**Background**

We supply incline drives to a large treadmill manufacturer, who reopens our price every year. Its next folding treadmill for the home needs an incline actuator. The unit lies under the deck between the base frame and the lift frame. The treadmill's controller switches it up or down.

**Goals**

- Move a payload of 450 kg, a thrust of 4.45 kN, in push and in pull.
- Stall at 7 kN in either direction without damage.
- Hold the load with the power off.
- Travel 120 mm, at 2.57 mm/s without load.
- Stop itself at both ends of travel, even if the controller fails, and always be able to drive back.
- Report its position on a three-wire 5 V input, still correct after a power cut.
- Last 10,000 full strokes at rated load.
- Stay below 60 dB(A) at 1 m.

**Constraints**

- Volume: 50,000 a year.
- Price aim: USD 26 ex works, with room for yearly reductions. Prefer bought items that several suppliers offer.
- Supply: 110 V AC, 60 Hz, 180 W, one minute on in ten. It must start the rated load at 99 V.
- The controller offers common, up, down and earth.
- Size without cords: 350 mm along the thrust, 180 mm x 110 mm across it. Mass: 4 kg at most.
- Base frame: M10 bolt in a clevis 21 mm wide, with cheeks of 18 mm radius.
- Lift frame: two opposed 10 mm pivots, parallel to that bolt. Each arm needs 12 mm beside the moving end.
- Bolt to pivots: 132 mm retracted, 252 mm extended.
- Surroundings: indoors, 5 to 40 °C, with belt dust.
- Standard: UL 1647, with protective earth.

## Design

### What the deck asks of the rotor

The payload gives 450 x 9.81 = 4.4 kN along the screw, either way. I take a single-start trapezoidal thread, 19 x 3.5 mm, with a pitch diameter of 17.25 mm. At a thread friction of 0.12 the rated thrust needs 4,450 N x 8.6 mm x 0.19 = 7.3 N m.

Through 40:1 gears that pass 80 %, this is 7.3 / 32 = 0.23 N m at the rotor. From rest, at a friction of 0.15, it is 0.27 N m. The motor starts with 0.36 N m. At 99 V that falls with the square of the voltage to 0.29 N m, under a tenth more than the load needs, so this start has to be tested.

### Four choices that fix the layout

| Choice | Taken | Alternative, and why it loses |
|---|---|---|
| Motor position | Beside the screw, 76 mm away | In line: 232.5 screw + 33 gearbox + 86.5 motor + 39 lug = 391 mm, over the 350 allowed |
| Screw | Trapezoidal | A ball screw runs back under load and needs a brake |
| Reduction | Three parallel stages | A 40:1 worm at about 45 % efficiency needs 7.3 / 18 = 0.41 N m, more than the motor starts with |
| Stages | Three | Two equal stages need a last wheel of 76 teeth at module 1.5: 114 mm, over the 110 allowed |

The retracted nut stands beside the motor. From the 36 mm sleeve to the motor cap there are 15.5 mm, enough for the lift frame's 12 mm arm.

The motor is a four-pole capacitor induction motor. It runs straight from the controller's up and down lines, without rectifier or brushes.

### A thread that holds with the power off

The lead angle is atan(3.5 / (π x 17.25)) = 3.7°. The thread holds while its friction stays above about 0.06, so the grease has no solid lubricants and should keep it at 0.08 or more. In push, the screw's 15.2 mm core between pivots 252 mm apart has a slenderness of 66, too stocky for Euler. By Tetmajer it buckles at about 181 mm² x (335 - 0.62 x 66) = 53 kN.

The nut is acetal. Bronze would carry more, but the price aim rules it out where plastic will do. About 13 turns share the load: 4,450 N / 1,225 mm² = 3.6 MPa. Wear and warming at this pressure are for the life test to show. A steel ring at each end of the insert passes the thrust to a steel sleeve, which takes the pivots.

### 40:1 in 33 mm of depth

The stages are 10:40, 15:45 and 12:40 teeth. The fast stage is helical, with an acetal wheel for quiet running. Its teeth carry 0.36 N m / 4.14 mm = 87 N at stall. The last stage carries 11.5 N m / 30 mm = 383 N, so the slower gears are sintered steel.

### Push goes backward, pull goes forward

- **Push** runs from a shoulder on the screw through a hardened washer and a needle bearing into the rear casting and its lug.
- **Pull** runs from a 5 mm cross pin into the output gear, through a second needle bearing into the front casting, and back by four case screws to the lug. At stall the pull puts 3,500 N / 19.6 mm² = 178 MPa on each shear plane of the pin, and the torque raises this to about 183 MPa.

The two middle case screws take about three quarters of the pull, so their ribs are the widest. These ribs turn round the output gear's edge with a 2 mm radius, 1.2 mm clear of it, or 0.8 mm once the pull has taken up the end float. I estimate 105 MPa there at rated pull.

The screw has 0.4 mm of end float to take up the tolerances. Only its two bronze bushes centre it.

### Knowing the height and stopping at the ends

A gear train from the second wheel turns a potentiometer and two cams by 271° over 120 mm. Position is therefore absolute. Each cam opens a normally closed switch in the up or down line. The capacitor is wired after the switches, so the motor can always drive back.

The cams sit on serrations of 15°, each worth 6.6 mm of travel. At 315° apart they would cut at about 119 mm. The switches' tolerance of 0.8 mm at the roller, nearly 7° of cam, shifts each end by about 3 mm, so the earliest switches would leave only 113 mm. The cams therefore stand 330° apart. Each opens its switch 23° before the middle of its lobe, which gives (330 - 2 x 23) / 2.26 = 126 mm, about 3 mm beyond each end, or 120 mm with the earliest switches. The latest cut at 132 mm, where the potentiometer has turned by 298° of its 330°.

### Mains, signal and earth under one cover

An 8 mm power cord and a 5 mm sensor cord share one strain relief. The sensor cord keeps its sheath until it is behind a wall on the sensor bracket. Three plugs of different pitch can't be swapped. The earth wire has its own screw in the rear casting, and toothed washers carry the earth on to the front casting and the cap.

### Pieces, materials and processes

| Pieces | Material | Process, and what it asks |
|---|---|---|
| Front and rear housing, motor cap | aluminium A380 | Die cast: draft, even walls, seats cored for boring. Zinc would be heavier |
| Lead screw | steel C45 | Turned from 19 mm bar, thread cut and polished |
| Motor shaft | 42CrMo4 | Turned, hobbed, hardened, ground |
| First pinion, second gear, output gear | sintered steel | Pressed to shape, so no teeth are cut |
| First wheel | acetal | Moulded onto its pinion, hobbed |
| Nut insert | acetal | Turned from tube, threaded |
| Nut sleeve | steel S355 | Cut from tube, bored, drilled, lips curled |
| Nut rings | steel C10C | Cold headed |
| Take-off gear, sensor gears, cam wheel, cams | acetal | Moulded |
| Sensor bracket | PA6-GF30 V0 | Moulded |
| Cover | PC-ABS V0 | Moulded, one slide |

Bought: the wound motor set with a 125 °C protector, ball bearings 6001 and 608, needle bearings AXK1226 and AXK1528, bushes, pins, screws, switches, potentiometer, 14 µF capacitor and plugs. Apart from the motor set, most are catalogue sizes that several suppliers make.

### Assembly and service

1. Nose bush, lead sleeve, stator, rotor and cap go onto the front housing; two tie screws clamp the stator.
2. The screw enters from the front. The needle bearing and output gear follow from behind, then the cross pin from the side. It clears the joint face by 0.5 mm, provided the gear is held back by the 0.4 mm of float.
3. Gears, push bearing, sealant and rear housing follow, with six screws.
4. The sensor bracket comes ready built. Then earth, capacitor, plugs and cover.
5. The finished nut is run on last, and the stroke is tested.

With the strain relief snapped out, two screws release the cover and give access to switches and plugs. Two more release the bracket with cams and potentiometer.

### Check against the brief

One change called for below is not yet in the model: it still has the front ribs unthickened.

| Target | Verdict |
|---|---|
| 4.45 kN, push and pull | Torque met by calculation: 0.27 N m needed from rest, 0.36 available. Strength in pull to be tested, since the 105 MPa in the front ribs is an estimate; for push, see the next row |
| Stall at 7 kN | Not met in pull: the front ribs scale to about 165 MPa, just over the alloy's yield of about 160. With a slippery thread (0.08) the stall could reach 9 kN. Before release the ribs must be thickened where they turn round the gear's edge, worked out for 9 kN and then tested at stall; this may cost some depth and mass. In push the screw is far from buckling, but the rear casting's thrust seat and lug must be worked out for 9 kN too |
| Holds unpowered | To be tested, above all on a running treadmill, since vibration lowers friction. At rest the thread should have 0.08 or more against the 0.06 it needs |
| 120 mm travel | Met by calculation with average switches: the cams cut at about 126 mm. Not shown with the earliest: 126 - 2 x 3 = 120, before run-on, leaves nothing for setting the nut, which goes in half turns of 1.75 mm. Run-on must be shown to cover this, or switches of closer tolerance chosen. Screw and nut allow it. Whether the lift frame allows up to 6 mm beyond either end, with the latest switches, must be checked |
| 132 to 252 mm between pivots | Met by the layout: bolt to gearbox front 60, and on to the pivots 72 or 192 mm; the end stops as above |
| 2.57 mm/s | Met: 1,765 / 40 x 3.5 / 60 |
| 110 V, 180 W | To be tested: 1.7 A is 187 VA |
| One minute in ten | To be tested for heat; a loaded stroke of 120 mm takes about 55 s, the 126 mm from cut to cut about 57 s, and 132 mm with the latest switches about 60 s, which is the whole minute |
| Start at 99 V | To be tested: the calculation gives 0.29 against 0.27 N m, with little to spare |
| 350 x 180 x 110 mm | Met: 311 x 163 x under 100 |
| 4 kg | Met by estimate, 2.9 to 3.3 kg; to be weighed |
| Clevis, pivots, arms | Met: lug at most 20 mm wide, 19 mm free round the bolt for the 18 mm cheeks, holes 10.2 mm, 15.5 mm for an arm |
| End stops, drive-back, position | Met by the wiring and gearing |
| 10,000 strokes, 5 to 40 °C, dust | To be tested. The screw is bare, which saves a tube, but its grease will collect dust and wear the nut. This stays open: wipers or a tube must be added unless the nut lasts without them in dust |
| 60 dB(A) | To be tested |
| UL 1647, earth | Earth provided; approval to be tested |
| USD 26 | Not costed; quotes for 50,000 a year are still needed. Served by the acetal nut, pressed gears, cast housings and bare screw. Rolling the thread is the first saving to examine |

design.py (build123d, millimetres) builds the pieces and their assembly, and ends with product, the parts list, where each made piece names the folder of its shop programs. Part 1 of 2:

FILE: design.py
"""Treadmill incline actuator, 110 V AC: induction motor, 40:1 gearbox, bare lead screw and nut."""
import functools
import math

from build123d import *


# Gearbox frame: origin on the screw's axis in the front face, x toward the motor, z toward the screw's tip.
AXIS_HEIGHT = 47.5
MOTOR = (76, 0)
SCREW = (0, 0)

# Gearbox
CASE_LEFT, CASE_RIGHT, END_R = -43, 120, 240
CROWN_X, SIDE_R = 62, 760
SEAM, BACK = -17, -33
SHOULDER_R, BLEND = 15, 1.5
WALL = 2.3
DRAFT_OUT, DRAFT_IN, STOCK = 1.2, 2.5, 0.3    # draft angles, and what is left for boring
# Both joint faces are milled, and sealed with a film of anaerobic sealant; four of the six screws stand round the lead screw and carry its pull
CASE_SCREWS = [(x, side * y) for x, y in ((-34.5, 28), (10, 36), (112, 20)) for side in (-1, 1)]
CASE_THREAD, CASE_DRILL = 10.5, 12.5
DOWELS, DOWEL_D, DOWEL_LENGTH, DOWEL_DEPTH = [(-37, -12), (114, 6)], 4, 10, 5.6
DOWEL_SLOT = 0.8                        # the second dowel only clocks the rear housing: it has this much room toward the first
PULL_RIBS = list(zip(CASE_SCREWS, (4, 4, 7.5, 7.5)))    # ends and widths, inside both castings: the middle screws take three quarters of a pull
KNEE_WIDTHS, KNEE_REACH, KNEE_WEB, KNEE_R, KNEE_END = (7.5, 7.5, 16, 16), 4.8, 3, 2, -13    # the front ribs end in webs across their screws' bosses
TAP_CORE_D, DOWEL_CORE_D, CORE_DEPTH = 2.7, 3.2, 10.5    # cast leads for the drills
LEAD_WAY, LEAD_WAY_D = (97, -19), 12        # sleeve that takes the motor's leads past the gears
EJECTOR_MARKS, EJECTOR_D = [(-31.5, 23), (-31.5, -23), (31, 34), (31, -34)], 7
CORNER_PAD = (110.5, 39)

# Screw boss
BOSS_D, BOSS_HEIGHT, BOSS_BORE = 46.5, 11, 16.5
OUTER_GROOVE, INNER_GROOVE = (18.9, 21.5, 1.5), (14.2, 17.2, 4.5)    # radii and floor
SLOT_ANGLE, SLOT_WIDTH = 127, 3
RIB_PITCH, RIB_WIDTH, RIB_HEIGHT = 14.5, 2, 9

# Motor
STATOR_D, STATOR_FLATS, SEAT_FLATS = 85, 78, 79
STATOR_BORE, AIR_GAP, STACK_FROM, STACK_TO, END_TURNS = 48, 0.3, 26, 62, 14
CUP_D, CUP_FLATS, CUP_HEIGHT = 89, 83.5, 37
CAP_MOUTH, BAND_TOP, CAP_TOP, CAP_FACE = 56, 64, 84, 86.5
BAND_D, BAND_FLATS, CAP_D, CAP_FLATS, FACE_D, FACE_FLATS = 92, 85, 88.5, 81.5, 85, 72
DISH_D, DISH_FLOOR_D, DISH_DEPTH = 43, 36, 2.7
TIE_R, TIE_ANGLES, TIE_LENGTH, TIE_THREADED = 52.4, (132, 312), 60, 16
TIE_BOSS_TOP, TIE_THREAD, TIE_DRILL, TIE_SEAT = 9, 10, 12, 60.2
LOCK_WASHER = (4.3, 8, 0.5)             # toothed, under each M4 head that bears on metal
SEAT_RIB_ANGLES = [a + b for a in (45, 135, 225, 315) for b in (-12, 12)]
SEAT_RIB_REACH = 4.5                    # in from the stator's rim: the earthed ribs keep as far from the end turns as the flats do

# Bearings as bore, outside, width and inner ring's outside
B6001, B608 = (12, 28, 8, 17.1), (8, 22, 7, 12.5)
DRIVE_BEARING_Z, CAP_BEARING_Z = 5, 73
WAVE_HEIGHT = 1.6
TIGHT, SLIP = 0.006, 0.03               # a k5 seat over its bearing's bore; a slip hole over its pin
PRESS = 0.015                           # a hole under its m6 pin

# The screw runs in two bushes, between two needle thrust bearings, one for push and one for pull: bore, outside, length
THRUST, THRUST_Z, BACKING = (12, 26, 4), -36, (25, 4)    # a thick washer backs its shaft washer over the whole raceway
PULL, PULL_Z, RACE_WASHER = (15, 28, 4), -6, 1
END_FLOAT, RING_PLAY = 0.4, 0.3         # the float takes up all the lengths' tolerances; only the shaft centres the thrust bearings
PULL_SEAT_FLOOR = PULL_Z + PULL[2] + END_FLOAT
NOSE_BUSH, NOSE_BUSH_Z = (15, 19, 10), -1.5
BUSH, BUSH_Z = (12, 16, 8), -45

# Lead screw: single-start right-hand trapezoidal thread of 30 degrees
THREAD_D, PITCH, FLANK = 19, 3.5, 15
ROOT_D, NUT_MINOR_D, NUT_MAJOR_D = 15.2, 15.6, 19.5
SCREW_GAP, NUT_GAP = 1.8, 1.95          # width of the grooves at the pitch diameter
THREAD_FROM, TIP, TIP_D = 14, 232.5, 12.6
CENTRE_D, CENTRE_DEPTH = 2.5, 2.2
JOURNAL_D, TAIL_D = 14.96, 11.96
CROSS_PIN_D, CROSS_PIN_LENGTH, CROSS_PIN_Z, CROSS_PIN_PLAY = 5, 26, -20, 0.05    # carries torque and pull between screw and output gear
RETRACT, EXTEND = 75, 45                # stroke each way from where the nut stands

# Nut
NUT_Z, NUT_TURN = 147, -27
SLEEVE_D, SLEEVE_WALL, SLEEVE_LENGTH, CURL_R = 36, 2.5, 62, 5
SLEEVE_LIP = 1.5                        # each end is bored to this wall, and curled over a steel ring that sits on the step
PIVOT_D = 10.2                          # for two opposed 10 mm pivots of the lift frame
DIMPLE_Z, DIMPLE_R, DIMPLE_DEPTH = -19.5, 10, 1.5
RING_BORE, RING_THICK = 20.2, 4         # the rings spread the load over the insert's whole end: 425 mm2, 10.5 MPa at the rating
INSERT_D, INSERT_LENGTH = 30.8, SLEEVE_LENGTH - 2 * (SLEEVE_LIP + RING_THICK)
INSERT_LEAD_IN = (RING_BORE - NUT_MINOR_D) / 2
SEAT_DRILL, SEAT_POINT, PIVOT_FLOOR = 11.5, 140, 11.8    # a drill's point makes the insert's seats for the dimples; the pivots enter it too

# Rear lug for an M10 bolt, cored from its end; a clevis has room for cheeks of R18
LUG_Z, LUG_WIDTH, LUG_CORE, LUG_R = -60, 20, (10, 16), 12

# Gears as module, teeth and profile shift
HELIX = 15
MOTOR_PINION, FIRST_WHEEL = (0.8, 10, 0.4), (0.8, 40, -0.4)
FIRST_PINION, SECOND_WHEEL = (1, 15, 0.3), (1, 45, -0.3)
SECOND_PINION, OUTPUT_WHEEL = (1.5, 12, 0.35), (1.5, 40, -0.35)
TAKE_OFF_WHEEL = (1, 45, 0.3)
SENSOR_PINION, SENSOR_WHEEL = (0.6, 12, 0.35), (0.6, 64, -0.35)
BACKLASH = 0.06                         # off each gear's tooth
PIN_D, PIN_LENGTH, PIN_BOSS_FRONT, PIN_BOSS_REAR = 6, 28, -5.8, -25.2    # the pins float in both castings, and so line themselves up
PIN_UNDER = 0.02                        # an f7 pin under its size: the castings' holes are H7, and the bushes close to H9 when they are pressed in
SHIM_D, SHIM = 12, 0.5                  # the gears have 0.6 of end play
PIN_DEPTH, TAKE_OFF_DEPTH, CAM_BOSS_Z = 4.8, 8.5, -27
GEAR_FRONT, GEAR_REAR, GEAR_BORE, GEAR_BUSH_LENGTH = -6.6, -24.4, 8, 8
PINION_FROM, PINION_TO, NECK_D = -16, -5, 6.8
FIRST_WHEEL_BACK, SECOND_WHEEL_FRONT, OUTPUT_BACK = -14.5, -18.2, -16.5
OUTPUT_HUB_D, OUTPUT_HUB_BACK = 25, CROSS_PIN_Z - 1.5 * CROSS_PIN_D    # the hub's end runs clear inside the mouth of the thrust bearing's bore
SENSOR_PIN_D, SENSOR_BORE, SENSOR_FACE, SENSOR_STEP = 3, 3.15, 2.5, 3.55
SENSOR_Z, SLEEVE_HOLE_D = -34.1, 9.6

# Limit switches and potentiometer
CAM_Z, CAM_WIDTH, CAM_RECESS, CAM_R, CAM_LIFT, CAM_SPLINES, SPLINE_D = -47, 6.4, 2.5, 10, 4, 24, 14
# Roller-lever switches in plain holes. From the line of the holes the roller stands 17 high, opens the switch at 14.5 +- 0.8 and bottoms at 12.2;
# the lobe takes it to 13.2, past the latest switch by 0.5, so that nothing needs setting but each cam's serration.
SWITCH_SIZE, SWITCH_HOLES, LEVER_PIVOT = (19.8, 10.2, 6.4), (-2.75, 6.75), (-5.5, 7.9)
ROLLER_X, ROLLER_TOP, ROLLER_D, ROLLER_GAP, ROLLER_SWING = 9, 17, 4.8, 0.2, 1    # it swings this far sideways until the switch opens
BRACKET_Z, BRACKET_WALL, BRACKET_EARS = -60.5, 2, [(62.5, -10), (101, 35)]    # the tower's floor keeps each cam under its own roller
HOOD_R, HOOD_WALL, TOWER_R = 20.6, 1.6, 15    # the bracket's rooms for the sensor gears and the cams
PAD_Z = -35                             # top of the screw bosses under the cover
EARTH, EARTH_TURN, CAPACITOR_EAR, CAPACITOR_SIZE = (45, -20), 113, (46.5, -32), (38, 21, 34)

# Three keyed plugs under the cover, each of another pitch
CORD_PITCH, MOTOR_PITCH, POT_PITCH = 3.96, 3, 2
PLUG_NOSE, PLUG_BODY, SOCKET_WALL, SOCKET_LENGTH = 5, 4.5, 1.2, 11
CORD_SOCKET, SOCKET_TONGUE, MOTOR_SOCKET_Z, POT_SOCKET = (55.5, 6.5), (2.4, 6), -38, (15.5, -3.2)

# Cover
COVER_WALL, COVER_LEFT, COVER_DEPTH, DOME_R = 1.8, 35, 45, 190
SLANT_AT, SLANT_ANGLE = (45.5, 37), 135    # middle of the slanted corner, and the way it faces
COVER_SCREWS = [(47, -6), (108, -6)]
RELIEF_Z, RELIEF_HOLE = -54, (19, 12)
POWER_CORD_D, SENSOR_CORD_D, CORD_OFFSETS = 8, 5, (-2.8, 4.2)

tan = lambda degrees: math.tan(math.radians(degrees))


def polar(r, angle, about=(0, 0)):
    return about[0] + r * math.cos(math.radians(angle)), about[1] + r * math.sin(math.radians(angle))


def bearing_of(a, b):
    """The direction from a to b, in degrees."""
    return math.degrees(math.atan2(b[1] - a[1], b[0] - a[0]))


def pitch_r(gear, helix=0):
    return gear[0] * gear[1] / 2 / math.cos(math.radians(helix))


def tip_r(gear, helix=0):
    return pitch_r(gear, helix) + gear[0] * (1 + gear[2])


def third_corner(a, from_a, b, from_b):
    """The point at these distances from a and b, to the right of the way from a to b."""
    span = math.dist(a, b)
    return polar(from_a, bearing_of(a, b) - math.degrees(math.acos((from_a**2 + span**2 - from_b**2) / (2 * from_a * span))), a)


SECOND_AXIS = polar(pitch_r(SECOND_PINION) + pitch_r(OUTPUT_WHEEL), -26)
FIRST_AXIS = third_corner(SECOND_AXIS, pitch_r(FIRST_PINION) + pitch_r(SECOND_WHEEL), MOTOR, pitch_r(MOTOR_PINION, HELIX) + pitch_r(FIRST_WHEEL, HELIX))
TAKE_OFF_AXIS = polar(pitch_r(SECOND_WHEEL) + pitch_r(TAKE_OFF_WHEEL), 50, SECOND_AXIS)
CAM_AXIS = polar(pitch_r(SENSOR_PINION) + pitch_r(SENSOR_WHEEL), -10, TAKE_OFF_AXIS)
GEAR_PINS = [FIRST_AXIS, SECOND_AXIS]
TIES = [polar(TIE_R, a, MOTOR) for a in TIE_ANGLES]
SWITCH_AT = (CAM_AXIS[0] - ROLLER_X - ROLLER_SWING, CAM_AXIS[1] - CAM_R - ROLLER_GAP - ROLLER_TOP)
SWITCH_SCREWS = [(SWITCH_AT[0] + x, SWITCH_AT[1]) for x in SWITCH_HOLES]
TAP_DRILL = {3: 2.5, 4: 3.3}


# ---------------------------------------------------------------- sketches and features

def polygon(points):
    """A face through (u, v) points; a third number rounds that corner."""
    with BuildSketch() as sketch:
        Polygon(*[p[:2] for p in points], align=None)
        for p in points:
            if len(p) > 2:
                fillet(sketch.vertices().sort_by_distance((*p[:2], 0))[0], p[2])
    return sketch.face()


def turned(profile, at=(0, 0), mode=Mode.ADD):
    """Revolves (radius, z) points about the upright axis through at."""
    return revolve(Pos(*at) * (Plane.XZ * polygon(profile)), Axis((*at, 0), (0, 0, 1)), mode=mode)


def drafted(plan, z0, z1, angle, mode=Mode.ADD):
    """Raises a plan from z0 to z1, up or down, narrowing by the draft angle."""
    solid = Solid.extrude(Pos(0, 0, z0) * plan, (0, 0, z1 - z0))
    sides = [f for f in solid.faces() if abs(f.normal_at().Z) < 0.5]
    add(solid.draft(sides, Plane((0, 0, z0), z_dir=(0, 0, z1 - z0)), angle), mode=mode)


def post(at, d, root, top, draft=DRAFT_IN, mode=Mode.ADD, blend=0):
    """A drafted round boss or core pin, d across at its top, blended into the face it stands on."""
    foot, sunk = d / 2 + abs(top - root) * tan(draft), root - math.copysign(0.3, top - root)
    skirt = [(foot, root, blend), (foot + blend + 0.1, root), (foot + blend + 0.1, sunk), (0, sunk)] if blend else [(foot, root), (0, root)]
    turned([(0, top), (d / 2, top), *skirt], at, mode)


def bore(at, d, mouth, floor, lead=0.4):
    """A flat-bottomed hole with a lead-in."""
    way = math.copysign(1, floor - mouth)
    turned([(0, mouth), (d / 2 + lead, mouth), (d / 2, mouth + way * lead), (d / 2, floor), (0, floor)], at, Mode.SUBTRACT)


def tapped(at, d, mouth, way, thread, drill=None):
    """A tapped hole, blind if it is drilled deeper than its thread."""
    r, core = d / 2, TAP_DRILL[d] / 2
    end = [(core, mouth + way * thread), (core, mouth + way * drill), (0, mouth + way * (drill + core / tan(70)))] if drill else [(0, mouth + way * thread)]
    turned([(0, mouth), (r + 0.2, mouth), (r, mouth + way * 0.2), (r, mouth + way * thread), *end], at, Mode.SUBTRACT)


def flatted(d, flats, at=(0, 0), four=False, corner=0):
    """A circle with two flats, or four."""
    with BuildSketch() as sketch:
        with Locations(at):
            Circle(d / 2)
            Rectangle(flats, flats if four else 2 * d, mode=Mode.INTERSECT)
        if corner:
            fillet(sketch.vertices(), corner)
    return sketch.face()


def oblong(at, length, width, angle=0, corner=0):
    with BuildSketch() as sketch:
        with Locations(at):
            Rectangle(length, width, rotation=angle)
        if corner:
            fillet(sketch.vertices(), corner)
    return sketch.face()


def slot(a, b, width):
    """Round-ended, between two centres."""
    with BuildSketch() as sketch:
        with Locations(((a[0] + b[0]) / 2, (a[1] + b[1]) / 2)):
            SlotCenterToCenter(math.dist(a, b), width, rotation=bearing_of(a, b))
    return sketch.face()


def case_plan(inset=0, right=CASE_RIGHT):
    """The gearbox's outline: two long arcs and two bowed ends."""
    with BuildSketch() as sketch:
        with Locations((CASE_LEFT + END_R, 0)):
            Circle(END_R - inset)
        with Locations(Pos(right - END_R, 0) * Rot(Z=180)):
            Circle(END_R - inset, mode=Mode.INTERSECT)
        for side in (1, -1):
            with Locations((CROWN_X, side * (AXIS_HEIGHT - SIDE_R))):
                Circle(SIDE_R - inset, mode=Mode.INTERSECT)
    return sketch.face()


def cover_plan(inset=0):
    """The gearbox's motor end, with one corner cut off for the cords."""
    edge, reach = 0.3 + inset, 100
    with BuildSketch() as sketch:
        add(case_plan(edge))
        with Locations((COVER_LEFT + inset, 0)):
            Rectangle(reach, reach, align=(Align.MIN, Align.CENTER), mode=Mode.INTERSECT)
        with Locations(polar(reach / 2 - inset, SLANT_ANGLE, SLANT_AT)):
            Rectangle(reach, reach, rotation=SLANT_ANGLE, mode=Mode.SUBTRACT)
    return sketch.face()


def wall_boss(at, d):
    """A boss that runs into the nearest wall."""
    out = 0 if at[0] > CROWN_X else 180 if at[0] < 0 else math.copysign(90, at[1])
    return slot(at, polar(d, out, at), d)


def ear(r, spread, root_r, angle, about=(0, 0)):
    """A teardrop round a tie screw, whose flanks open by spread and end on a circle about the motor's axis."""
    x, y = TIE_R + r * math.sin(math.radians(spread)), r * math.cos(math.radians(spread))
    ahead = x * math.cos(math.radians(spread)) - y * math.sin(math.radians(spread))
    foot = polar(ahead - math.sqrt(max(ahead**2 - x * x - y * y + root_r**2, 0)), 180 - spread, (x, y))
    with BuildSketch() as sketch:
        with BuildLine():
            ThreePointArc((x, -y), (TIE_R + r, 0), (x, y))
            Polyline((x, y), foot, (foot[0], -foot[1]), (x, -y))
        make_face()
    return Pos(*about) * Rot(Z=angle) * sketch.face()


def gear_outline(gear, helix=0):
    """Involute teeth of 20 degrees, laid out in arcs, with round roots; one tooth points along x."""
    module, teeth, shift = gear
    pitch, tip = pitch_r(gear, helix), tip_r(gear, helix)
    root, pressure = tip - 2.25 * module, math.atan(tan(20) / math.cos(math.radians(helix)))
    base, foot = pitch * math.cos(pressure), root + 0.25 * module
    involute = lambda a: math.tan(a) - a
    half = (math.pi / 2 + 2 * shift * tan(20)) / teeth - BACKLASH / (2 * pitch) + involute(pressure)
    flank = lambda r: math.degrees(half - involute(math.acos(min(base / r, 1))))
    stretches = [(foot, (foot + pitch) / 2, pitch), (pitch, (pitch + tip) / 2, tip)] if teeth < 20 else [(foot, (foot + tip) / 2, tip)]
    step, edges = 360 / teeth, []
    for a in (k * step for k in range(teeth)):
        edges += [
            *[Edge.make_three_point_arc(*[polar(r, a + side * flank(r)) for r in radii]) for side in (-1, 1) for radii in stretches],
            Edge.make_three_point_arc(polar(tip, a - flank(tip)), polar(tip, a), polar(tip, a + flank(tip))),
            Edge.make_three_point_arc(polar(foot, a + flank(foot)), polar(root, a + step / 2), polar(foot, a + step - flank(foot))),
        ]
    return Face(Wire(edges))


def prism(plan, z0, z1, mode=Mode.ADD):
    return extrude(Pos(0, 0, z0) * plan, abs(z1 - z0), dir=(0, 0, z1 - z0), mode=mode)


def twist(gear, width):
    """How far a right-hand helical tooth turns over a width, in degrees."""
    return math.degrees(width * tan(HELIX) / pitch_r(gear, HELIX))


def helical(gear, z0, z1, hand):
    return Solid.extrude_linear_with_rotation(Pos(0, 0, z0) * gear_outline(gear, HELIX), (0, 0, z0), (0, 0, z1 - z0), hand * twist(gear, z1 - z0))


def groove_width(gap, d, floor_d):
    """The width at diameter d of a thread groove whose floor lies at floor_d."""
    pitch_d = THREAD_D - PITCH / 2
    return gap + (d - pitch_d) * math.copysign(tan(FLANK), pitch_d - floor_d)


def thread_turn(gap, floor_d, open_d):
    """One turn of a thread groove, which starts on +x at z = 0."""
    floor, mouth = groove_width(gap, floor_d, floor_d) / 2, groove_width(gap, open_d, floor_d) / 2
    with BuildPart() as turn:
        with BuildLine() as path:
            Helix(PITCH, PITCH, THREAD_D / 2)
        with BuildSketch(Plane.XZ):
            Polygon((floor_d / 2, -floor), (open_d / 2, -mouth), (open_d / 2, mouth), (floor_d / 2, floor), align=None)
        sweep(path=path.line, is_frenet=True)
    return turn.part


def spline_outline(d):
    """Fine serrations on which the cams are set."""
    return polygon([polar(d / 2 - 0.7 * (k % 4 > 1), (k - 0.5 + 0.2 * (-1) ** k) * 90 / CAM_SPLINES) for k in range(4 * CAM_SPLINES)])


# ---------------------------------------------------------------- castings

def case_body(inset, draft, right=CASE_RIGHT):
    """The front housing's tub, with broadly rounded long edges."""
    with BuildPart() as body:
        drafted(case_plan(inset, right), SEAM, -inset, draft)
        fillet(body.edges().group_by(Axis.Z)[-1].sort_by(SortBy.LENGTH)[-2:], SHOULDER_R - inset)
    return body.part


def seat_ribs(at, z0, z1, mode):
    """Ribs on whose ends the stator's corners rest."""
    for a in SEAT_RIB_ANGLES:
        drafted(oblong(polar(STATOR_D / 2, a, at), 2 * SEAT_RIB_REACH, 2 + 2 * abs(z1 - z0) * tan(1.5), a), z0, z1, 1.5, mode)


def pull_ribs(root, top):
    """Leaves ribs standing in a gear room, from the screw's boss outward"""
    for end, width in PULL_RIBS:
        drafted(slot(polar(PULL[1] / 2, bearing_of(SCREW, end)), end, width), root, top, DRAFT_IN, Mode.SUBTRACT)


def front_pull_ribs():
    """Each fans out from the screw's boss, and sweeps round the output gear's edge into a web across the boss of its case screw"""
    top, ribs = PULL_Z + 0.3, []
    lean = (top - KNEE_END) * tan(DRAFT_IN)
    for (end, width), knee_width in zip(PULL_RIBS, KNEE_WIDTHS):
        r = math.hypot(*end) - KNEE_REACH
        half = [(PULL[1] / 2, width / 2), (r - KNEE_R, knee_width / 2), (r + 2 * KNEE_WEB, knee_width / 2)]
        with BuildPart() as rib:
            drafted(Rot(Z=bearing_of(SCREW, end)) * polygon([*[(x, -y) for x, y in half], *half[::-1]]), 0, KNEE_END, DRAFT_IN)
            turned([(0, 0), (r + KNEE_WEB - KNEE_END * tan(DRAFT_IN), 0), (r + KNEE_WEB, KNEE_END), (r + lean, KNEE_END), (r, top, KNEE_R), (0, top)], mode=Mode.INTERSECT)
        ribs.append(rib.part)
    return ribs


def front_outside():
    """Motor cup, ears, screw boss and ribs, blended into the tub; the blend runs out over the bowed end."""
    tub, flare = case_body(0, DRAFT_OUT, CASE_RIGHT + 6), 2 * (CUP_HEIGHT + 12) * tan(0.7)
    with BuildPart() as raised:
        drafted(flatted(CUP_D + flare, CUP_FLATS + flare, MOTOR), -12, CUP_HEIGHT, 0.7)
        for a in TIE_ANGLES:
            drafted(ear(5.3, 33, CUP_D / 2 - 1, a, MOTOR), -9, TIE_BOSS_TOP, DRAFT_OUT)
        post(SCREW, BOSS_D, -0.5, BOSS_HEIGHT, 2)
        for y in (-RIB_PITCH, 0, RIB_PITCH):
            drafted(oblong((26, y), 20, RIB_WIDTH + 2 * RIB_HEIGHT * tan(DRAFT_IN)), -0.5, RIB_HEIGHT, DRAFT_IN)
        post(CORNER_PAD, EJECTOR_D, -9, -1.5)
    with BuildPart() as outside:
        add(tub)
        add(raised.part)
        fillet(new_edges(tub, raised.part, combined=outside.part), BLEND)
        with Locations(Pos(CASE_RIGHT - END_R, 0, SEAM) * Rot(Z=180)):
            Cone(END_R, END_R - (CUP_HEIGHT + 1 - SEAM) * tan(DRAFT_OUT), CUP_HEIGHT + 1 - SEAM, align=(Align.CENTER, Align.CENTER, Align.MIN), mode=Mode.INTERSECT)
        fillet([e for e in outside.edges() if e.bounding_box().max.X < CASE_LEFT + 5 and e.center().Z > SEAM + 0.1], 0.6)
    return outside.part


@functools.cache
def front_casting():
    ribs = front_pull_ribs()
    with BuildPart() as gear_room:
        add(case_body(WALL, DRAFT_IN))
        fillet([e for e in gear_room.edges() if e.bounding_box().size.X < 5 and e.center().Z > SEAM + 0.1], 1)
        for at, d in [*((at, 8) for at in CASE_SCREWS), *((at, 7.6) for at in DOWELS)]:
            drafted(wall_boss(at, d + 2 * -SEAM * tan(DRAFT_OUT)), 0, SEAM, DRAFT_OUT, Mode.SUBTRACT)
        post(SCREW, 35, -WALL, PULL_Z, mode=Mode.SUBTRACT, blend=1)
        add(ribs, mode=Mode.SUBTRACT)
        for at in GEAR_PINS:
            post(at, 11.5, -WALL, PIN_BOSS_FRONT, mode=Mode.SUBTRACT, blend=1)
        post(TAKE_OFF_AXIS, 6.5, -WALL, SEAM, 1.5, Mode.SUBTRACT, blend=1)
        for at in TIES:
            post(at, 7.5, 0, -6.5, mode=Mode.SUBTRACT)
    with BuildPart() as motor_room:
        drafted(flatted(STATOR_D - 0.5, SEAT_FLATS - 0.5, MOTOR, corner=4), CUP_HEIGHT, 0, 1.5)
        fillet(motor_room.edges().group_by(Axis.Z)[0], 1)
        seat_ribs(MOTOR, -1, STACK_FROM + 0.3, Mode.SUBTRACT)
        post(MOTOR, B6001[1] + 6, 0, DRIVE_BEARING_Z + B6001[2], mode=Mode.SUBTRACT, blend=1)
    with BuildPart() as grooves:
        for inner, outer, floor in (OUTER_GROOVE, INNER_GROOVE):
            lean = (BOSS_HEIGHT - floor) * tan(DRAFT_IN)
            turned([(inner, BOSS_HEIGHT), (inner + lean, floor, 0.5), (outer - lean, floor, 0.5), (outer, BOSS_HEIGHT)])
        spokes = (INNER_GROOVE[0] + INNER_GROOVE[1]) / 2
        for a in (0, 180):
            drafted(oblong(polar(spokes, a), 4.6, 2.6), INNER_GROOVE[2], BOSS_HEIGHT, DRAFT_IN, Mode.SUBTRACT)
            post(polar(spokes, a + 90), 5, INNER_GROOVE[2], BOSS_HEIGHT, mode=Mode.SUBTRACT)
        drafted(oblong(polar(21, SLOT_ANGLE), 11, SLOT_WIDTH, SLOT_ANGLE), BOSS_HEIGHT, INNER_GROOVE[2] + 0.6, DRAFT_IN)
        drafted(oblong(polar(23, SLOT_ANGLE), 6.4, SLOT_WIDTH - 0.1, SLOT_ANGLE), BOSS_HEIGHT, 1, DRAFT_IN)
    with BuildPart() as casting:
        add(front_outside())
        for at in EJECTOR_MARKS:
            post(at, EJECTOR_D, -1.5, 0.3, 10)
        add([gear_room.part, motor_room.part, grooves.part], mode=Mode.SUBTRACT)
        for a in TIE_ANGLES:    # cores the ears out from inside
            drafted(oblong(polar(TIE_R - 6.5, a, MOTOR), 4.6, 12, a, 2), -8, TIE_BOSS_TOP - WALL, 3, Mode.SUBTRACT)
        post(LEAD_WAY, LEAD_WAY_D + 0.1, 0, -WALL, 1.5, Mode.SUBTRACT)
        # cored for boring
        r, floor = (PULL[1] + RING_PLAY) / 2 - STOCK, PULL_SEAT_FLOOR - STOCK
        pull_seat = [(r, PULL_Z), (r - 0.25, floor), (NOSE_BUSH[1] / 2 - STOCK, floor)]
        floor = NOSE_BUSH_Z + NOSE_BUSH[2] - STOCK
        neck = [(NOSE_BUSH[1] / 2 - STOCK - 0.45, floor), (BOSS_BORE / 2 + 0.15, floor), (BOSS_BORE / 2, BOSS_HEIGHT)]
        turned([(0, PULL_Z), *pull_seat, *neck, (0, BOSS_HEIGHT)], SCREW, Mode.SUBTRACT)
        r, mouth, floor = B6001[1] / 2 - STOCK, DRIVE_BEARING_Z + B6001[2], DRIVE_BEARING_Z + STOCK
        turned([(0, mouth), (r, mouth), (r - 0.4, floor), (11.8, floor), (11.5, 0), (6.6, 0), (6.45, -WALL), (0, -WALL)], MOTOR, Mode.SUBTRACT)
        for at in CASE_SCREWS:
            post(at, TAP_CORE_D, SEAM, SEAM + CORE_DEPTH, 1.5, Mode.SUBTRACT)
        for at in DOWELS:
            post(at, DOWEL_CORE_D, SEAM, SEAM + CORE_DEPTH, 1.5, Mode.SUBTRACT)
        for at in TIES:
            post(at, TAP_CORE_D, TIE_BOSS_TOP, TIE_BOSS_TOP - CORE_DEPTH, 1.5, Mode.SUBTRACT)
    return casting.part


@functools.cache
def make_front_housing():
    with BuildPart() as housing:
        add(front_casting())
        prism(flatted(STATOR_D, SEAT_FLATS, MOTOR), CUP_HEIGHT, STACK_FROM, Mode.SUBTRACT)
        bore(MOTOR, B6001[1], DRIVE_BEARING_Z + B6001[2], DRIVE_BEARING_Z, 0.5)
        bore(SCREW, PULL[1] + RING_PLAY, PULL_Z, PULL_SEAT_FLOOR, 0.5)
        bore(SCREW, NOSE_BUSH[1], PULL_SEAT_FLOOR, NOSE_BUSH_Z + NOSE_BUSH[2], 0.3)
        for at in GEAR_PINS:
            bore(at, PIN_D, PIN_BOSS_FRONT, PIN_BOSS_FRONT + PIN_DEPTH)
        bore(TAKE_OFF_AXIS, SENSOR_PIN_D - PRESS, SEAM, SEAM + TAKE_OFF_DEPTH, 0.3)
        for at in DOWELS:
            bore(at, DOWEL_D - PRESS, SEAM, SEAM + DOWEL_DEPTH, 0.3)
        for at in CASE_SCREWS:
            tapped(at, 4, SEAM, 1, CASE_THREAD, CASE_DRILL)
        for at in TIES:
            tapped(at, 4, TIE_BOSS_TOP, -1, TIE_THREAD, TIE_DRILL)
    return housing.part


REAR_TAPS = [*((at, 3) for at in COVER_SCREWS + BRACKET_EARS), (EARTH, 4), (CAPACITOR_EAR, 4)]
REAR_FLOOR, REAR_TAP_END = BACK + WALL, -28.5
THRUST_BORE, THRUST_BOSS_D, THRUST_BOSS_Z = THRUST[1] + RING_PLAY, 32, -25.5
GUSSET_R, GUSSET_Z, TALL_GUSSET_Z = 32, -42, -53    # the middle gussets run up the lug's flanks, between the clevis's cheeks
DOWEL_SLOT_ENDS = [polar(side * DOWEL_SLOT / 2, bearing_of(*DOWELS), DOWELS[1]) for side in (-1, 1)]


def lug_gussets(ribs, top_r, top):
    """Over the pull ribs, sloping from the lug down toward their screws."""
    with BuildPart() as gussets:
        for end, width in ribs:
            drafted(slot(polar(LUG_R, bearing_of(SCREW, end)), end, 0.8 * width), BACK, top, DRAFT_IN)
        turned([(0, BACK), (GUSSET_R, BACK), (top_r, top), (0, top)], mode=Mode.INTERSECT)
    return gussets.part


@functools.cache
def rear_casting():
    with BuildPart() as gear_room:
        drafted(case_plan(WALL), SEAM, REAR_FLOOR, DRAFT_IN)
        chamfer(gear_room.edges().group_by(Axis.Z)[0], 1)
        for at, d in [*((at, 9.5) for at in CASE_SCREWS), *((at, 7.6) for at in DOWELS)]:
            drafted(wall_boss(at, d + 2 * (SEAM - BACK) * tan(DRAFT_OUT)), BACK, SEAM, DRAFT_OUT, Mode.SUBTRACT)
        post(SCREW, THRUST_BOSS_D, REAR_FLOOR, THRUST_BOSS_Z, mode=Mode.SUBTRACT, blend=1)
        pull_ribs(BACK, THRUST_BOSS_Z - 0.3)
        for at in GEAR_PINS:
            post(at, 11.5, REAR_FLOOR, PIN_BOSS_REAR, mode=Mode.SUBTRACT)
        post(CAM_AXIS, 6.2, REAR_FLOOR, CAM_BOSS_Z, mode=Mode.SUBTRACT, blend=1)
        for at, d in REAR_TAPS:
            post(at, d + 3.5, REAR_FLOOR, REAR_TAP_END, mode=Mode.SUBTRACT)
    with BuildPart() as spigot:    # locates the cover
        drafted(cover_plan(COVER_WALL + 0.2), BACK, BACK - 1.5, 5)
        drafted(cover_plan(COVER_WALL + 1.8), BACK - 1.5, BACK, 5, Mode.SUBTRACT)
        drafted(oblong((CROWN_X, 0), 80, 4 * AXIS_HEIGHT), BACK, BACK - 1.5, 10, Mode.INTERSECT)
    with BuildPart() as lug:
        drafted(oblong(SCREW, LUG_WIDTH, 3 * LUG_R), BACK, LUG_Z - LUG_R - 1, 0.8)
        with BuildSketch(Plane.YZ):
            with BuildLine():
                nose = ThreePointArc(polar(LUG_R, 182, (0, LUG_Z)), (0, LUG_Z - LUG_R), polar(LUG_R, -2, (0, LUG_Z)))
                Polyline(nose @ 1, (LUG_R + 0.8, BACK), (-LUG_R - 0.8, BACK), nose @ 0)
            make_face()
        extrude(amount=LUG_WIDTH, both=True, mode=Mode.INTERSECT)
        drafted(oblong(SCREW, *LUG_CORE, corner=1.5), LUG_Z - LUG_R - 1, BUSH_Z - 1 - WALL, 1.2, Mode.SUBTRACT)
    gussets = [lug_gussets(PULL_RIBS[:2], THRUST_BOSS_D / 2 - 1, GUSSET_Z), lug_gussets(PULL_RIBS[2:], LUG_R, TALL_GUSSET_Z)]
    with BuildPart() as casting:
        drafted(case_plan(), SEAM, BACK, DRAFT_OUT)
        fillet([e for e in casting.edges() if e.center().Z < SEAM - 0.1], 0.6)
        add([spigot.part, lug.part])
        post(SCREW, THRUST_BOSS_D, BACK, THRUST_Z - 3, 5, blend=1.5)
        add(gussets)
        post(CAM_AXIS, 6.2, BACK, SENSOR_Z + 0.1, 5)
        for at, d in REAR_TAPS:
            post(at, d + 4.5, BACK, PAD_Z, 5)
        add(gear_room.part, mode=Mode.SUBTRACT)
        post(LEAD_WAY, LEAD_WAY_D + 0.3, REAR_FLOOR, BACK, 15, Mode.SUBTRACT)
        post(TAKE_OFF_AXIS, SLEEVE_HOLE_D, REAR_FLOOR, BACK, 3, Mode.SUBTRACT)
        for at in CASE_SCREWS:
            post(at, 4.5, SEAM, BACK, 1.5, Mode.SUBTRACT)
        # cored for boring
        for at in DOWELS:
            post(at, DOWEL_CORE_D, SEAM, SEAM - CORE_DEPTH, 1.5, Mode.SUBTRACT)
        for at in GEAR_PINS:
            post(at, PIN_D - 1, PIN_BOSS_REAR, PIN_BOSS_REAR - PIN_DEPTH + STOCK, 3, Mode.SUBTRACT)
        thrust_seat = [(THRUST_BORE / 2 - STOCK, THRUST_BOSS_Z), (THRUST_BORE / 2 - STOCK - 0.45, THRUST_Z + STOCK)]
        bush_seat = [(BUSH[1] / 2 - STOCK, THRUST_Z + STOCK), (BUSH[1] / 2 - STOCK - 0.4, BUSH_Z + STOCK)]
        turned([(0, THRUST_BOSS_Z), *thrust_seat, *bush_seat, (6.6, BUSH_Z + STOCK), (6.4, BUSH_Z - 1, 0.6), (0, BUSH_Z - 1)], SCREW, Mode.SUBTRACT)
    return casting.part


@functools.cache
def make_rear_housing():
    with BuildPart() as housing:
        add(rear_casting())
        bore(SCREW, THRUST_BORE, THRUST_BOSS_Z, THRUST_Z, 0.5)
        bore(SCREW, BUSH[1], THRUST_Z, BUSH_Z)
        for at in GEAR_PINS:
            bore(at, PIN_D, PIN_BOSS_REAR, PIN_BOSS_REAR - PIN_DEPTH)
        bore(DOWELS[0], DOWEL_D + SLIP, SEAM, SEAM - DOWEL_DEPTH, 0.3)
        drafted(slot(*DOWEL_SLOT_ENDS, DOWEL_D + SLIP + 0.6), SEAM, SEAM - 0.3, 45, Mode.SUBTRACT)
        prism(slot(*DOWEL_SLOT_ENDS, DOWEL_D + SLIP), SEAM, SEAM - DOWEL_DEPTH, Mode.SUBTRACT)
        bore(CAM_AXIS, SENSOR_PIN_D - PRESS, CAM_BOSS_Z, SENSOR_Z, 0.3)
        for at, d in REAR_TAPS:
            tapped(at, d, PAD_Z, 1, REAR_TAP_END - PAD_Z)
        with Locations((0, 0, LUG_Z)):
            Cylinder(PIVOT_D / 2, 2 * LUG_WIDTH, rotation=(0, 90, 0), mode=Mode.SUBTRACT)
    return housing.part


CAP_FLOOR = CAP_BEARING_Z + B608[2] + WAVE_HEIGHT


@functools.cache
def cap_casting():
    with BuildPart() as motor_room:
        drafted(flatted(STATOR_D - 0.5, SEAT_FLATS - 0.5), CAP_MOUTH, STACK_TO - 0.3, DRAFT_IN)
        drafted(flatted(STATOR_D - 1.2, SEAT_FLATS - 1.6), STACK_TO - 0.3, CAP_TOP - 2, 1.8)
        drafted(flatted(FACE_D - 5, FACE_FLATS - 4), CAP_TOP - 2, CAP_FACE - WALL, 20)
        turned([(0, CAP_FLOOR), (DISH_FLOOR_D / 2 + 1, CAP_FLOOR), (DISH_D / 2 + 1.5, CAP_FACE - WALL), (0, CAP_FACE - WALL)], mode=Mode.SUBTRACT)
        seat_ribs((0, 0), CAP_TOP + 1, STACK_TO - 0.3, Mode.SUBTRACT)
        post((0, 0), B608[1] + 6, CAP_FLOOR, CAP_BEARING_Z, mode=Mode.SUBTRACT, blend=1)
        post((0, 0), B608[1] - 1.4, CAP_BEARING_Z, CAP_FLOOR - 0.3, 3)
    with BuildPart() as gussets:
        for y in (-6.8, 6.8):
            drafted(oblong((CAP_D / 2, y), 10, 3.2), BAND_TOP - 1, BAND_TOP + 8, 2)
        turned([(CAP_D / 2 - 2, BAND_TOP - 1), (CAP_D / 2 + 4.5, BAND_TOP - 1), (CAP_D / 2 - 2, BAND_TOP + 9)], mode=Mode.INTERSECT)
    with BuildPart() as casting:
        drafted(flatted(CAP_D, CAP_FLATS, corner=4), BAND_TOP, CAP_TOP, DRAFT_OUT)
        fillet(casting.edges().group_by(Axis.Z)[-1], 0.6)
        drafted(flatted(FACE_D, FACE_FLATS, corner=3), CAP_TOP, CAP_FACE, 8)
        fillet(casting.edges().group_by(Axis.Z)[-1], 1)
        drafted(flatted(BAND_D, BAND_FLATS), CAP_MOUTH, BAND_TOP, 2)
        for a in TIE_ANGLES:
            drafted(ear(6.8, 42, BAND_D / 2 - 1.5, a), CAP_MOUTH, BAND_TOP, 2)
            add(gussets.part, rotation=(0, 0, a))
        floor = CAP_FACE - DISH_DEPTH
        turned([(0, floor), (DISH_FLOOR_D / 2, floor, 3), (DISH_D / 2, CAP_FACE, 3), (DISH_D / 2 + 3, CAP_FACE), (DISH_D / 2 + 3, CAP_FACE + 1), (0, CAP_FACE + 1)], mode=Mode.SUBTRACT)
        add(motor_room.part, mode=Mode.SUBTRACT)
        for a in TIE_ANGLES:
            turned([(0, CAP_MOUTH), (2.25, CAP_MOUTH), (2.5, TIE_SEAT), (4.5, TIE_SEAT), (4.75, BAND_TOP), (0, BAND_TOP)], polar(TIE_R, a), Mode.SUBTRACT)
            for side in (8.5, -8.5):    # cores the ear out from its underside
                post(polar(BAND_D / 2 + 0.5, a + side), 3.8, CAP_MOUTH, BAND_TOP - WALL, 3, Mode.SUBTRACT)
    return casting.part


@functools.cache
def make_motor_cap():
    with BuildPart() as cap:
        add(cap_casting())
        prism(flatted(STATOR_D, SEAT_FLATS), CAP_MOUTH, STACK_TO, Mode.SUBTRACT)
        bore((0, 0), B608[1], CAP_BEARING_Z, CAP_FLOOR, 0.5)
    return cap.part


# ---------------------------------------------------------------- cover

COVER_DRAFT = 1
COVER_CENTRE = ((COVER_LEFT + CASE_RIGHT) / 2, 0)
# On the slanted corner: x runs along the screw, z points out of the cover.
RELIEF_PLANE = Plane((*polar((RELIEF_Z - BACK) * tan(COVER_DRAFT), SLANT_ANGLE, SLANT_AT), RELIEF_Z), (0, 0, 1), (*polar(1, SLANT_ANGLE), 0))


def cover_body(inset):
    with BuildPart() as body:
        drafted(cover_plan(inset), BACK, BACK - COVER_DEPTH - 1, COVER_DRAFT)
        with Locations((*COVER_CENTRE, BACK - COVER_DEPTH + DOME_R)):
            Sphere(DOME_R - inset, rotation=(-90, 0, 0), mode=Mode.INTERSECT)
        fillet([e for e in body.edges() if e.center().Z < BACK - 0.1], 2.8 - inset)
    return body.part


@functools.cache
def make_cover():
    with BuildPart() as room:
        add(cover_body(COVER_WALL))
        for at in COVER_SCREWS:
            post(at, 9.6, BACK - COVER_DEPTH, PAD_Z, COVER_DRAFT, Mode.SUBTRACT)
    with BuildPart() as cover:
        add(cover_body(0))
        add(room.part, mode=Mode.SUBTRACT)
        for at in COVER_SCREWS:
            post(at, 6.4, BACK - COVER_DEPTH, PAD_Z - COVER_WALL, COVER_DRAFT, Mode.SUBTRACT)
            post(at, 3.4, PAD_Z - COVER_WALL, PAD_Z, 2, Mode.SUBTRACT)
        with BuildSketch(RELIEF_PLANE.offset(1)):
            SlotOverall(*RELIEF_HOLE)
        extrude(amount=-COVER_WALL - 2, mode=Mode.SUBTRACT)
    return cover.part


# ---------------------------------------------------------------- screw and nut

SHOULDER_Z = THRUST_Z + THRUST[2] + BACKING[1]
TAIL_END = BUSH_Z + 0.5
SCREW_PROFILE = [
    (0, TIP - CENTRE_DEPTH), (CENTRE_D / 2, TIP), (TIP_D / 2, TIP), (THREAD_D / 2, TIP - 2.2), (THREAD_D / 2, THREAD_FROM + 2), (JOURNAL_D / 2, THREAD_FROM),
    (JOURNAL_D / 2, SHOULDER_Z + 0.3), (JOURNAL_D / 2 - 0.3, SHOULDER_Z), (TAIL_D / 2, SHOULDER_Z),
    (TAIL_D / 2, TAIL_END + 0.8), (TAIL_D / 2 - 0.8, TAIL_END), (0, TAIL_END),
]


@functools.cache
def make_lead_screw():
    with BuildPart() as screw:
        turned(SCREW_PROFILE)
        with Locations(*[(0, 0, k * PITCH) for k in range(int(THREAD_FROM / PITCH) - 1, int(TIP / PITCH) + 1)]):
            add(thread_turn(SCREW_GAP, ROOT_D, THREAD_D + 0.6), mode=Mode.SUBTRACT)
        with Locations((0, 0, CROSS_PIN_Z)):
            Cylinder((CROSS_PIN_D - PRESS) / 2, THREAD_D, rotation=(0, 90, 0), mode=Mode.SUBTRACT)
    return screw.part


def dimples(radius):
    """Balls about the centres of the dimples' punches."""
    with BuildPart() as balls:
        with Locations(*[(side * (SLEEVE_D / 2 + DIMPLE_R - DIMPLE_DEPTH), 0, DIMPLE_Z) for side in (1, -1)]):
            Sphere(radius, rotation=(0, 0, 90))
    return balls.part


SEAT_FLOOR = SLEEVE_D / 2 + DIMPLE_R - DIMPLE_DEPTH - (DIMPLE_R + SLEEVE_WALL) / math.sin(math.radians(SEAT_POINT / 2))


@functools.cache
def make_nut_insert():
    """Solid, and alike at both ends"""
    end, r, turns = INSERT_LENGTH / 2, INSERT_D / 2, int(INSERT_LENGTH / 2 / PITCH) + 1
    half = [(NUT_MINOR_D / 2, end - INSERT_LEAD_IN), (RING_BORE / 2, end), (r, end)]
    with BuildPart() as seats:
        with BuildSketch(Plane.YZ.offset(PIVOT_FLOOR)):
            Circle(PIVOT_D / 2)
        extrude(amount=r)
        with Locations(*[Location((SEAT_FLOOR, 0, z), (0, 90, 0)) for z in (DIMPLE_Z, -DIMPLE_Z)]):
            Cone(0, SEAT_DRILL / 2, SEAT_DRILL / 2 / tan(SEAT_POINT / 2), align=(Align.CENTER, Align.CENTER, Align.MIN))
            with Locations((0, 0, SEAT_DRILL / 2 / tan(SEAT_POINT / 2))):
                Cylinder(SEAT_DRILL / 2, r, align=(Align.CENTER, Align.CENTER, Align.MIN))
        mirror(about=Plane.YZ)
    with BuildPart() as insert:
        turned([*half, *[(x, -z) for x, z in half[::-1]]])
        add(seats.part, mode=Mode.SUBTRACT)
        with Locations(*[(0, 0, k * PITCH) for k in range(-turns, turns)]):
            add(thread_turn(NUT_GAP, NUT_MAJOR_D, NUT_MINOR_D - 0.6), mode=Mode.SUBTRACT)
    return insert.part


RING_D, RING_CORNER = SLEEVE_D - 2 * SLEEVE_LIP - 0.1, CURL_R - SLEEVE_LIP - 0.05


@functools.cache
def make_nut_ring():
    """Flat toward the insert, and rounded to the sleeve's curl"""
    with BuildPart() as ring:
        turned([(RING_BORE / 2, 0), (RING_D / 2, 0), (RING_D / 2, RING_THICK, RING_CORNER), (RING_BORE / 2, RING_THICK)])
    return ring.part


@functools.cache
def make_nut_sleeve():
    r = SLEEVE_D / 2
    with BuildPart() as room:
        Cylinder(r - SLEEVE_WALL, INSERT_LENGTH, rotation=(0, 0, 90))
        add(dimples(DIMPLE_R + SLEEVE_WALL), mode=Mode.SUBTRACT)
        for side in (1, -1):
            step, curl = side * INSERT_LENGTH / 2, side * (SLEEVE_LENGTH / 2 - SLEEVE_LIP)
            turned([(0, step), (r - SLEEVE_LIP, step), (r - SLEEVE_LIP, curl, CURL_R - SLEEVE_LIP), (0, curl)])
    with BuildPart() as sleeve:
        Cylinder(r, SLEEVE_LENGTH, rotation=(0, 0, 90))
        fillet(sleeve.edges().filter_by(GeomType.CIRCLE), CURL_R)
        add(room.part, mode=Mode.SUBTRACT)
        Cylinder(r - CURL_R + 0.1, SLEEVE_LENGTH, mode=Mode.SUBTRACT)
        add(dimples(DIMPLE_R), mode=Mode.SUBTRACT)
        Cylinder(PIVOT_D / 2, SLEEVE_D, rotation=(0, 90, 0), mode=Mode.SUBTRACT)
    return sleeve.part


# ---------------------------------------------------------------- gear train

ROTOR_SEAT_D, SHAFT_END = 14, CAP_BEARING_Z + B608[2]
SHAFT_SEAT_FROM = DRIVE_BEARING_Z - 1


def shaft_profile(stock=0):
    """The motor shaft from its cap end to its neck, with stock on the seats that are ground."""
    cap, rotor, drive = (d / 2 + stock for d in (B608[0] + TIGHT, ROTOR_SEAT_D, B6001[0] + TIGHT))
    drive_shoulder = DRIVE_BEARING_Z + B6001[2]
    return [
        (0, SHAFT_END), (cap - 0.5, SHAFT_END), (cap, SHAFT_END - 0.5), (cap, CAP_BEARING_Z), (5.5, CAP_BEARING_Z), (5.5, CAP_BEARING_Z - 3), (rotor, CAP_BEARING_Z - 6),
        (rotor, drive_shoulder), (drive, drive_shoulder), (drive, SHAFT_SEAT_FROM + 0.5), (drive - 0.5, SHAFT_SEAT_FROM), (NECK_D / 2, SHAFT_SEAT_FROM), (NECK_D / 2, PINION_TO),
    ]


@functools.cache
def make_motor_shaft():
    with BuildPart() as shaft:
        turned([*shaft_profile(), (0, PINION_TO)])
        add(helical(MOTOR_PINION, PINION_FROM, PINION_TO, 1))
    return shaft.part


def first_wheel_recesses():
    """Cores the wheel out from both sides, and leaves room for the pinion, whose teeth it is moulded round and keyed by."""
    rim, hub, middle = tip_r(FIRST_WHEEL, HELIX) - 3.7, tip_r(FIRST_PINION) + 1.8, (GEAR_FRONT + FIRST_WHEEL_BACK) / 2
    for face, floor in ((GEAR_FRONT, middle + 1.5), (FIRST_WHEEL_BACK, middle - 1.5)):
        turned([(hub, face), (hub + 0.15, floor, 0.6), (rim - 0.15, floor, 0.6), (rim, face)], mode=Mode.SUBTRACT)
    prism(gear_outline(FIRST_PINION), GEAR_FRONT, FIRST_WHEEL_BACK, Mode.SUBTRACT)


@functools.cache
def make_first_wheel():
    with BuildPart() as wheel:
        add(helical(FIRST_WHEEL, FIRST_WHEEL_BACK, GEAR_FRONT, -1))
        first_wheel_recesses()
    return wheel.part


@functools.cache
def make_first_pinion(bore_d=GEAR_BORE):
    with BuildPart() as pinion:
        prism(gear_outline(FIRST_PINION), GEAR_REAR, GEAR_FRONT)
        Cylinder(bore_d / 2, 4 * PIN_LENGTH, mode=Mode.SUBTRACT)
    return pinion.part


def second_gear_holes():
    with BuildSketch() as holes:
        with PolarLocations(15.2, 10):
            Circle(3)
    return holes.sketch


@functools.cache
def make_second_gear(bore_d=GEAR_BORE):
    with BuildPart() as gear:
        prism(gear_outline(SECOND_WHEEL), GEAR_REAR, SECOND_WHEEL_FRONT)
        prism(second_gear_holes(), GEAR_REAR, SECOND_WHEEL_FRONT, Mode.SUBTRACT)
        prism(gear_outline(SECOND_PINION), SECOND_WHEEL_FRONT, GEAR_FRONT)
        Cylinder(bore_d / 2, 4 * PIN_LENGTH, mode=Mode.SUBTRACT)
    return gear.part


OUTPUT_FRONT, OUTPUT_BORE = PULL_Z - 1, round(JOURNAL_D)
SPOKES, SPOKE_WIDTH, WINDOW_R = 6, 3, (15, 23.5)

def output_windows():
    with BuildSketch() as windows:
        Circle(WINDOW_R[1])
        Circle(WINDOW_R[0], mode=Mode.SUBTRACT)
        with PolarLocations(sum(WINDOW_R) / 2, SPOKES):
            Rectangle(WINDOW_R[1], SPOKE_WIDTH, mode=Mode.SUBTRACT)
        fillet(windows.vertices(), 2)
    return windows.sketch


@functools.cache
def output_compact():
    """The output gear as it is pressed: its front boss backs the needle bearing's washer."""
    with BuildPart() as gear:
        prism(gear_outline(OUTPUT_WHEEL), OUTPUT_BACK, OUTPUT_FRONT)
        post((0, 0), PULL[1] - 1, OUTPUT_FRONT, PULL_Z, 12)
        post((0, 0), OUTPUT_HUB_D, OUTPUT_BACK, OUTPUT_HUB_BACK, 0)
        prism(output_windows(), OUTPUT_BACK, 0, Mode.SUBTRACT)
        Cylinder(OUTPUT_BORE / 2, 4 * PIN_LENGTH, mode=Mode.SUBTRACT)
    return gear.part


@functools.cache
def make_output_gear():
    with BuildPart() as gear:
        add(output_compact())
        with Locations((0, 0, CROSS_PIN_Z)):
            Cylinder((CROSS_PIN_D + CROSS_PIN_PLAY) / 2, 2 * OUTPUT_HUB_D, rotation=(0, 90, 0), mode=Mode.SUBTRACT)
    return gear.part


# ---------------------------------------------------------------- position sensor and limits

TAKE_OFF_FRONT, TAKE_OFF_BACK, TAKE_OFF_END = -20.5, -23.5, SENSOR_Z - SENSOR_STEP + 0.05
TAKE_OFF_HUB_END, TAKE_OFF_GATE, GATE_RIB = SEAM - 0.1, (6, 0), 2.4    # a rib on the hub carries the gate clear of the boss that the hub runs against
SENSOR_GEAR_LENGTH = 2 * SENSOR_STEP - 0.1
CAM_WHEEL_Z, CAMS_END, CAM_PIN_END, POT_SHAFT_END = SENSOR_Z - 2 * SENSOR_STEP, CAM_Z - 2 * CAM_WIDTH, CAM_BOSS_Z - 20, -50
POT_SHAFT_D, POT_FLAT, POT_BUSH_D = 6, 1.5, 7
HUB_SUNK = 0.5                          # the cam wheel's hub lies behind its face, so that the longest potentiometer shaft leaves the gear before it free
POT_INDEX = -15                         # from lobe to flat: at half stroke the wiper is at the middle of its track


def pot_shaft(d):
    with BuildSketch() as sketch:
        Circle(d / 2)
        with PolarLocations(d / 2 - POT_FLAT, 1, POT_INDEX):
            Rectangle(d, d, align=(Align.MIN, Align.CENTER), mode=Mode.SUBTRACT)
    return sketch.face()


@functools.cache
def make_take_off_gear(bore_draft=0):
    """Runs in the second wheel, and reaches through the rear housing to the sensor gears."""
    with BuildPart() as gear:
        prism(gear_outline(TAKE_OFF_WHEEL), TAKE_OFF_BACK, TAKE_OFF_FRONT)
        post((0, 0), 7, TAKE_OFF_FRONT, TAKE_OFF_HUB_END, 1)
        drafted(slot((0, 0), TAKE_OFF_GATE, GATE_RIB), TAKE_OFF_FRONT, TAKE_OFF_HUB_END, 1)
        post((0, 0), SLEEVE_HOLE_D - 0.6, TAKE_OFF_BACK, SENSOR_Z + 0.6, 0.6)
        prism(gear_outline(SENSOR_PINION), SENSOR_Z + 0.6, TAKE_OFF_END)
        post((0, 0), SENSOR_BORE - 2 * (SEAM - TAKE_OFF_END + 5) * tan(bore_draft), TAKE_OFF_END, SEAM, bore_draft, Mode.SUBTRACT)
    return gear.part


@functools.cache
def make_sensor_gear():
    with BuildPart() as gear:
        prism(gear_outline(SENSOR_WHEEL), 0, -SENSOR_FACE)
        prism(gear_outline(SENSOR_PINION), -SENSOR_FACE, -SENSOR_GEAR_LENGTH)
        Cylinder(SENSOR_BORE / 2, PIN_LENGTH, mode=Mode.SUBTRACT)
    return gear.part


@functools.cache
def make_cam_wheel():
    """Carried by the potentiometer's shaft alone: its bore stands 0.4 clear of the cam pin."""
    hub_end = CAM_WHEEL_Z - HUB_SUNK
    with BuildPart() as wheel:
        prism(gear_outline(SENSOR_WHEEL), CAM_WHEEL_Z, CAM_WHEEL_Z - SENSOR_FACE)
        post((0, 0), SPLINE_D + 1.2, CAM_WHEEL_Z - SENSOR_FACE, CAM_Z - CAM_RECESS, 1)
        prism(spline_outline(SPLINE_D), CAM_Z - CAM_RECESS, CAMS_END + CAM_RECESS)
        turned([(0, CAM_WHEEL_Z), (0, hub_end), (3.2, hub_end), (3.3, CAM_Z), (5.8, CAM_Z), (5.9, CAM_WHEEL_Z)], mode=Mode.SUBTRACT)
        prism(pot_shaft(POT_SHAFT_D - 0.08), CAMS_END, POT_SHAFT_END, Mode.SUBTRACT)
        drafted(pot_shaft(POT_SHAFT_D + 1), CAMS_END + CAM_RECESS, CAMS_END + CAM_RECESS + 1, 30, Mode.SUBTRACT)
        bore((0, 0), SENSOR_PIN_D + 0.8, hub_end, CAM_PIN_END - 1, 0.3)
    return wheel.part


LOBE_DWELL, LOBE_TRIP, LOBE_RAMP = 10, 23, 42    # degrees from the lobe's middle


@functools.cache
def make_cam():
    top = CAM_R + CAM_LIFT
    with BuildPart() as cam:
        with BuildSketch():
            with BuildLine():
                ThreePointArc(polar(CAM_R, LOBE_RAMP), (-CAM_R, 0), polar(CAM_R, -LOBE_RAMP))
                ThreePointArc(polar(top, -LOBE_DWELL), (top, 0), polar(top, LOBE_DWELL))
                for side in (1, -1):
                    ThreePointArc(polar(CAM_R, side * LOBE_RAMP), polar(CAM_R + CAM_LIFT / 2, side * (LOBE_RAMP + LOBE_DWELL) / 2), polar(top, side * LOBE_DWELL))
            make_face()
            add(spline_outline(SPLINE_D - 0.06), mode=Mode.SUBTRACT)
        extrude(amount=-CAM_WIDTH)
        post((0, 0), SPLINE_D + 2.8, 0, -CAM_RECESS, 2, Mode.SUBTRACT)
        drafted(slot(polar(top - 3, -LOBE_DWELL), polar(top - 3, LOBE_DWELL), 2.6), 0, 1.6 - CAM_WIDTH, 1, Mode.SUBTRACT)    # cores the lobe out
    return cam.part


BRACKET_BACK, TAKE_OFF_PIN_END = BRACKET_Z - BRACKET_WALL, SEAM + TAKE_OFF_DEPTH - 0.5 - 40
DECK_UNDER, SWITCH_BOSS_Z, POT_TAB = CAM_Z + BRACKET_WALL, -39, 7.8


def hood_plan(wall):
    """Round both sensor wheels, with a bay under the switches."""
    with BuildSketch() as sketch:
        add(slot(TAKE_OFF_AXIS, CAM_AXIS, 2 * (HOOD_R + wall)))
        add(oblong((SWITCH_AT[0] + sum(SWITCH_HOLES) / 2, SWITCH_AT[1] + 6), 17.5 + 2 * wall, 16 + 2 * wall, corner=1 + wall))
    return sketch.face()


def bracket_room():
    """The inside of hood and tower."""
    with BuildPart() as room:
        drafted(hood_plan(0), PAD_Z, DECK_UNDER, 1)
        post(CAM_AXIS, 2 * TOWER_R, DECK_UNDER, BRACKET_Z, 1)
    return room.part


@functools.cache
def make_sensor_bracket():
    """A hood that shuts gears and cams off from the wires. Its deck carries the switches, its tower the potentiometer."""
    with BuildPart() as bracket:
        drafted(hood_plan(HOOD_WALL), PAD_Z, CAM_Z, 1)
        post(CAM_AXIS, 2 * (TOWER_R + HOOD_WALL), CAM_Z, BRACKET_BACK, 1)
        drafted(slot(polar(TOWER_R + 1, 158, CAM_AXIS), polar(26, 158, CAM_AXIS), HOOD_WALL + 0.2), CAM_Z, BRACKET_Z, 0.7)    # parts the mains side from the 5 V side
        for at, axis in zip(BRACKET_EARS, (TAKE_OFF_AXIS, CAM_AXIS)):
            drafted(slot(at, axis, 8), PAD_Z, PAD_Z - BRACKET_WALL, 1)
            post(at, 3.4, PAD_Z - BRACKET_WALL, PAD_Z, 2, Mode.SUBTRACT)
        add(bracket_room(), mode=Mode.SUBTRACT)
        drafted(oblong((CAM_AXIS[0] - 2.7, CAM_AXIS[1] - 17), 15, 10.6), BRACKET_BACK, CAM_Z, 1, Mode.SUBTRACT)    # window for the levers
        for at in SWITCH_SCREWS:
            post(at, 5, DECK_UNDER, SWITCH_BOSS_Z, 1)
            post(at, 1.7, CAM_Z, SWITCH_BOSS_Z, 0.5, Mode.SUBTRACT)
        bore(TAKE_OFF_AXIS, SENSOR_PIN_D + 0.1, DECK_UNDER, CAM_Z, 0.5)
        prism(oblong(CORD_SOCKET, *[size + 0.1 for size in SOCKET_TONGUE]), CAM_Z, DECK_UNDER, Mode.SUBTRACT)
        bore(CAM_AXIS, POT_BUSH_D + 0.1, BRACKET_BACK, BRACKET_Z, 0.3)
        bore(polar(POT_TAB, 0, CAM_AXIS), 3, BRACKET_BACK, BRACKET_Z, 0.3)
    return bracket.part


# ---------------------------------------------------------------- bought parts

STATOR_SLOTS, SLOT_R, SLOT_SIZE = 24, 29.5, (9, 4.2)
SLOT_MOUTH, SLOT_CUFF = 1.8, 2.5        # the coils go in from the bore; the liners' cuffs hold their end turns off the stack
WINDING_R, PROTECTOR_ANGLE = (26, 36), -10
PROTECTOR_AT = polar(31, PROTECTOR_ANGLE, MOTOR)


def stator_slots():
    with BuildSketch() as slots:
        with PolarLocations(SLOT_R, STATOR_SLOTS):
            SlotOverall(*SLOT_SIZE)
    return slots.sketch
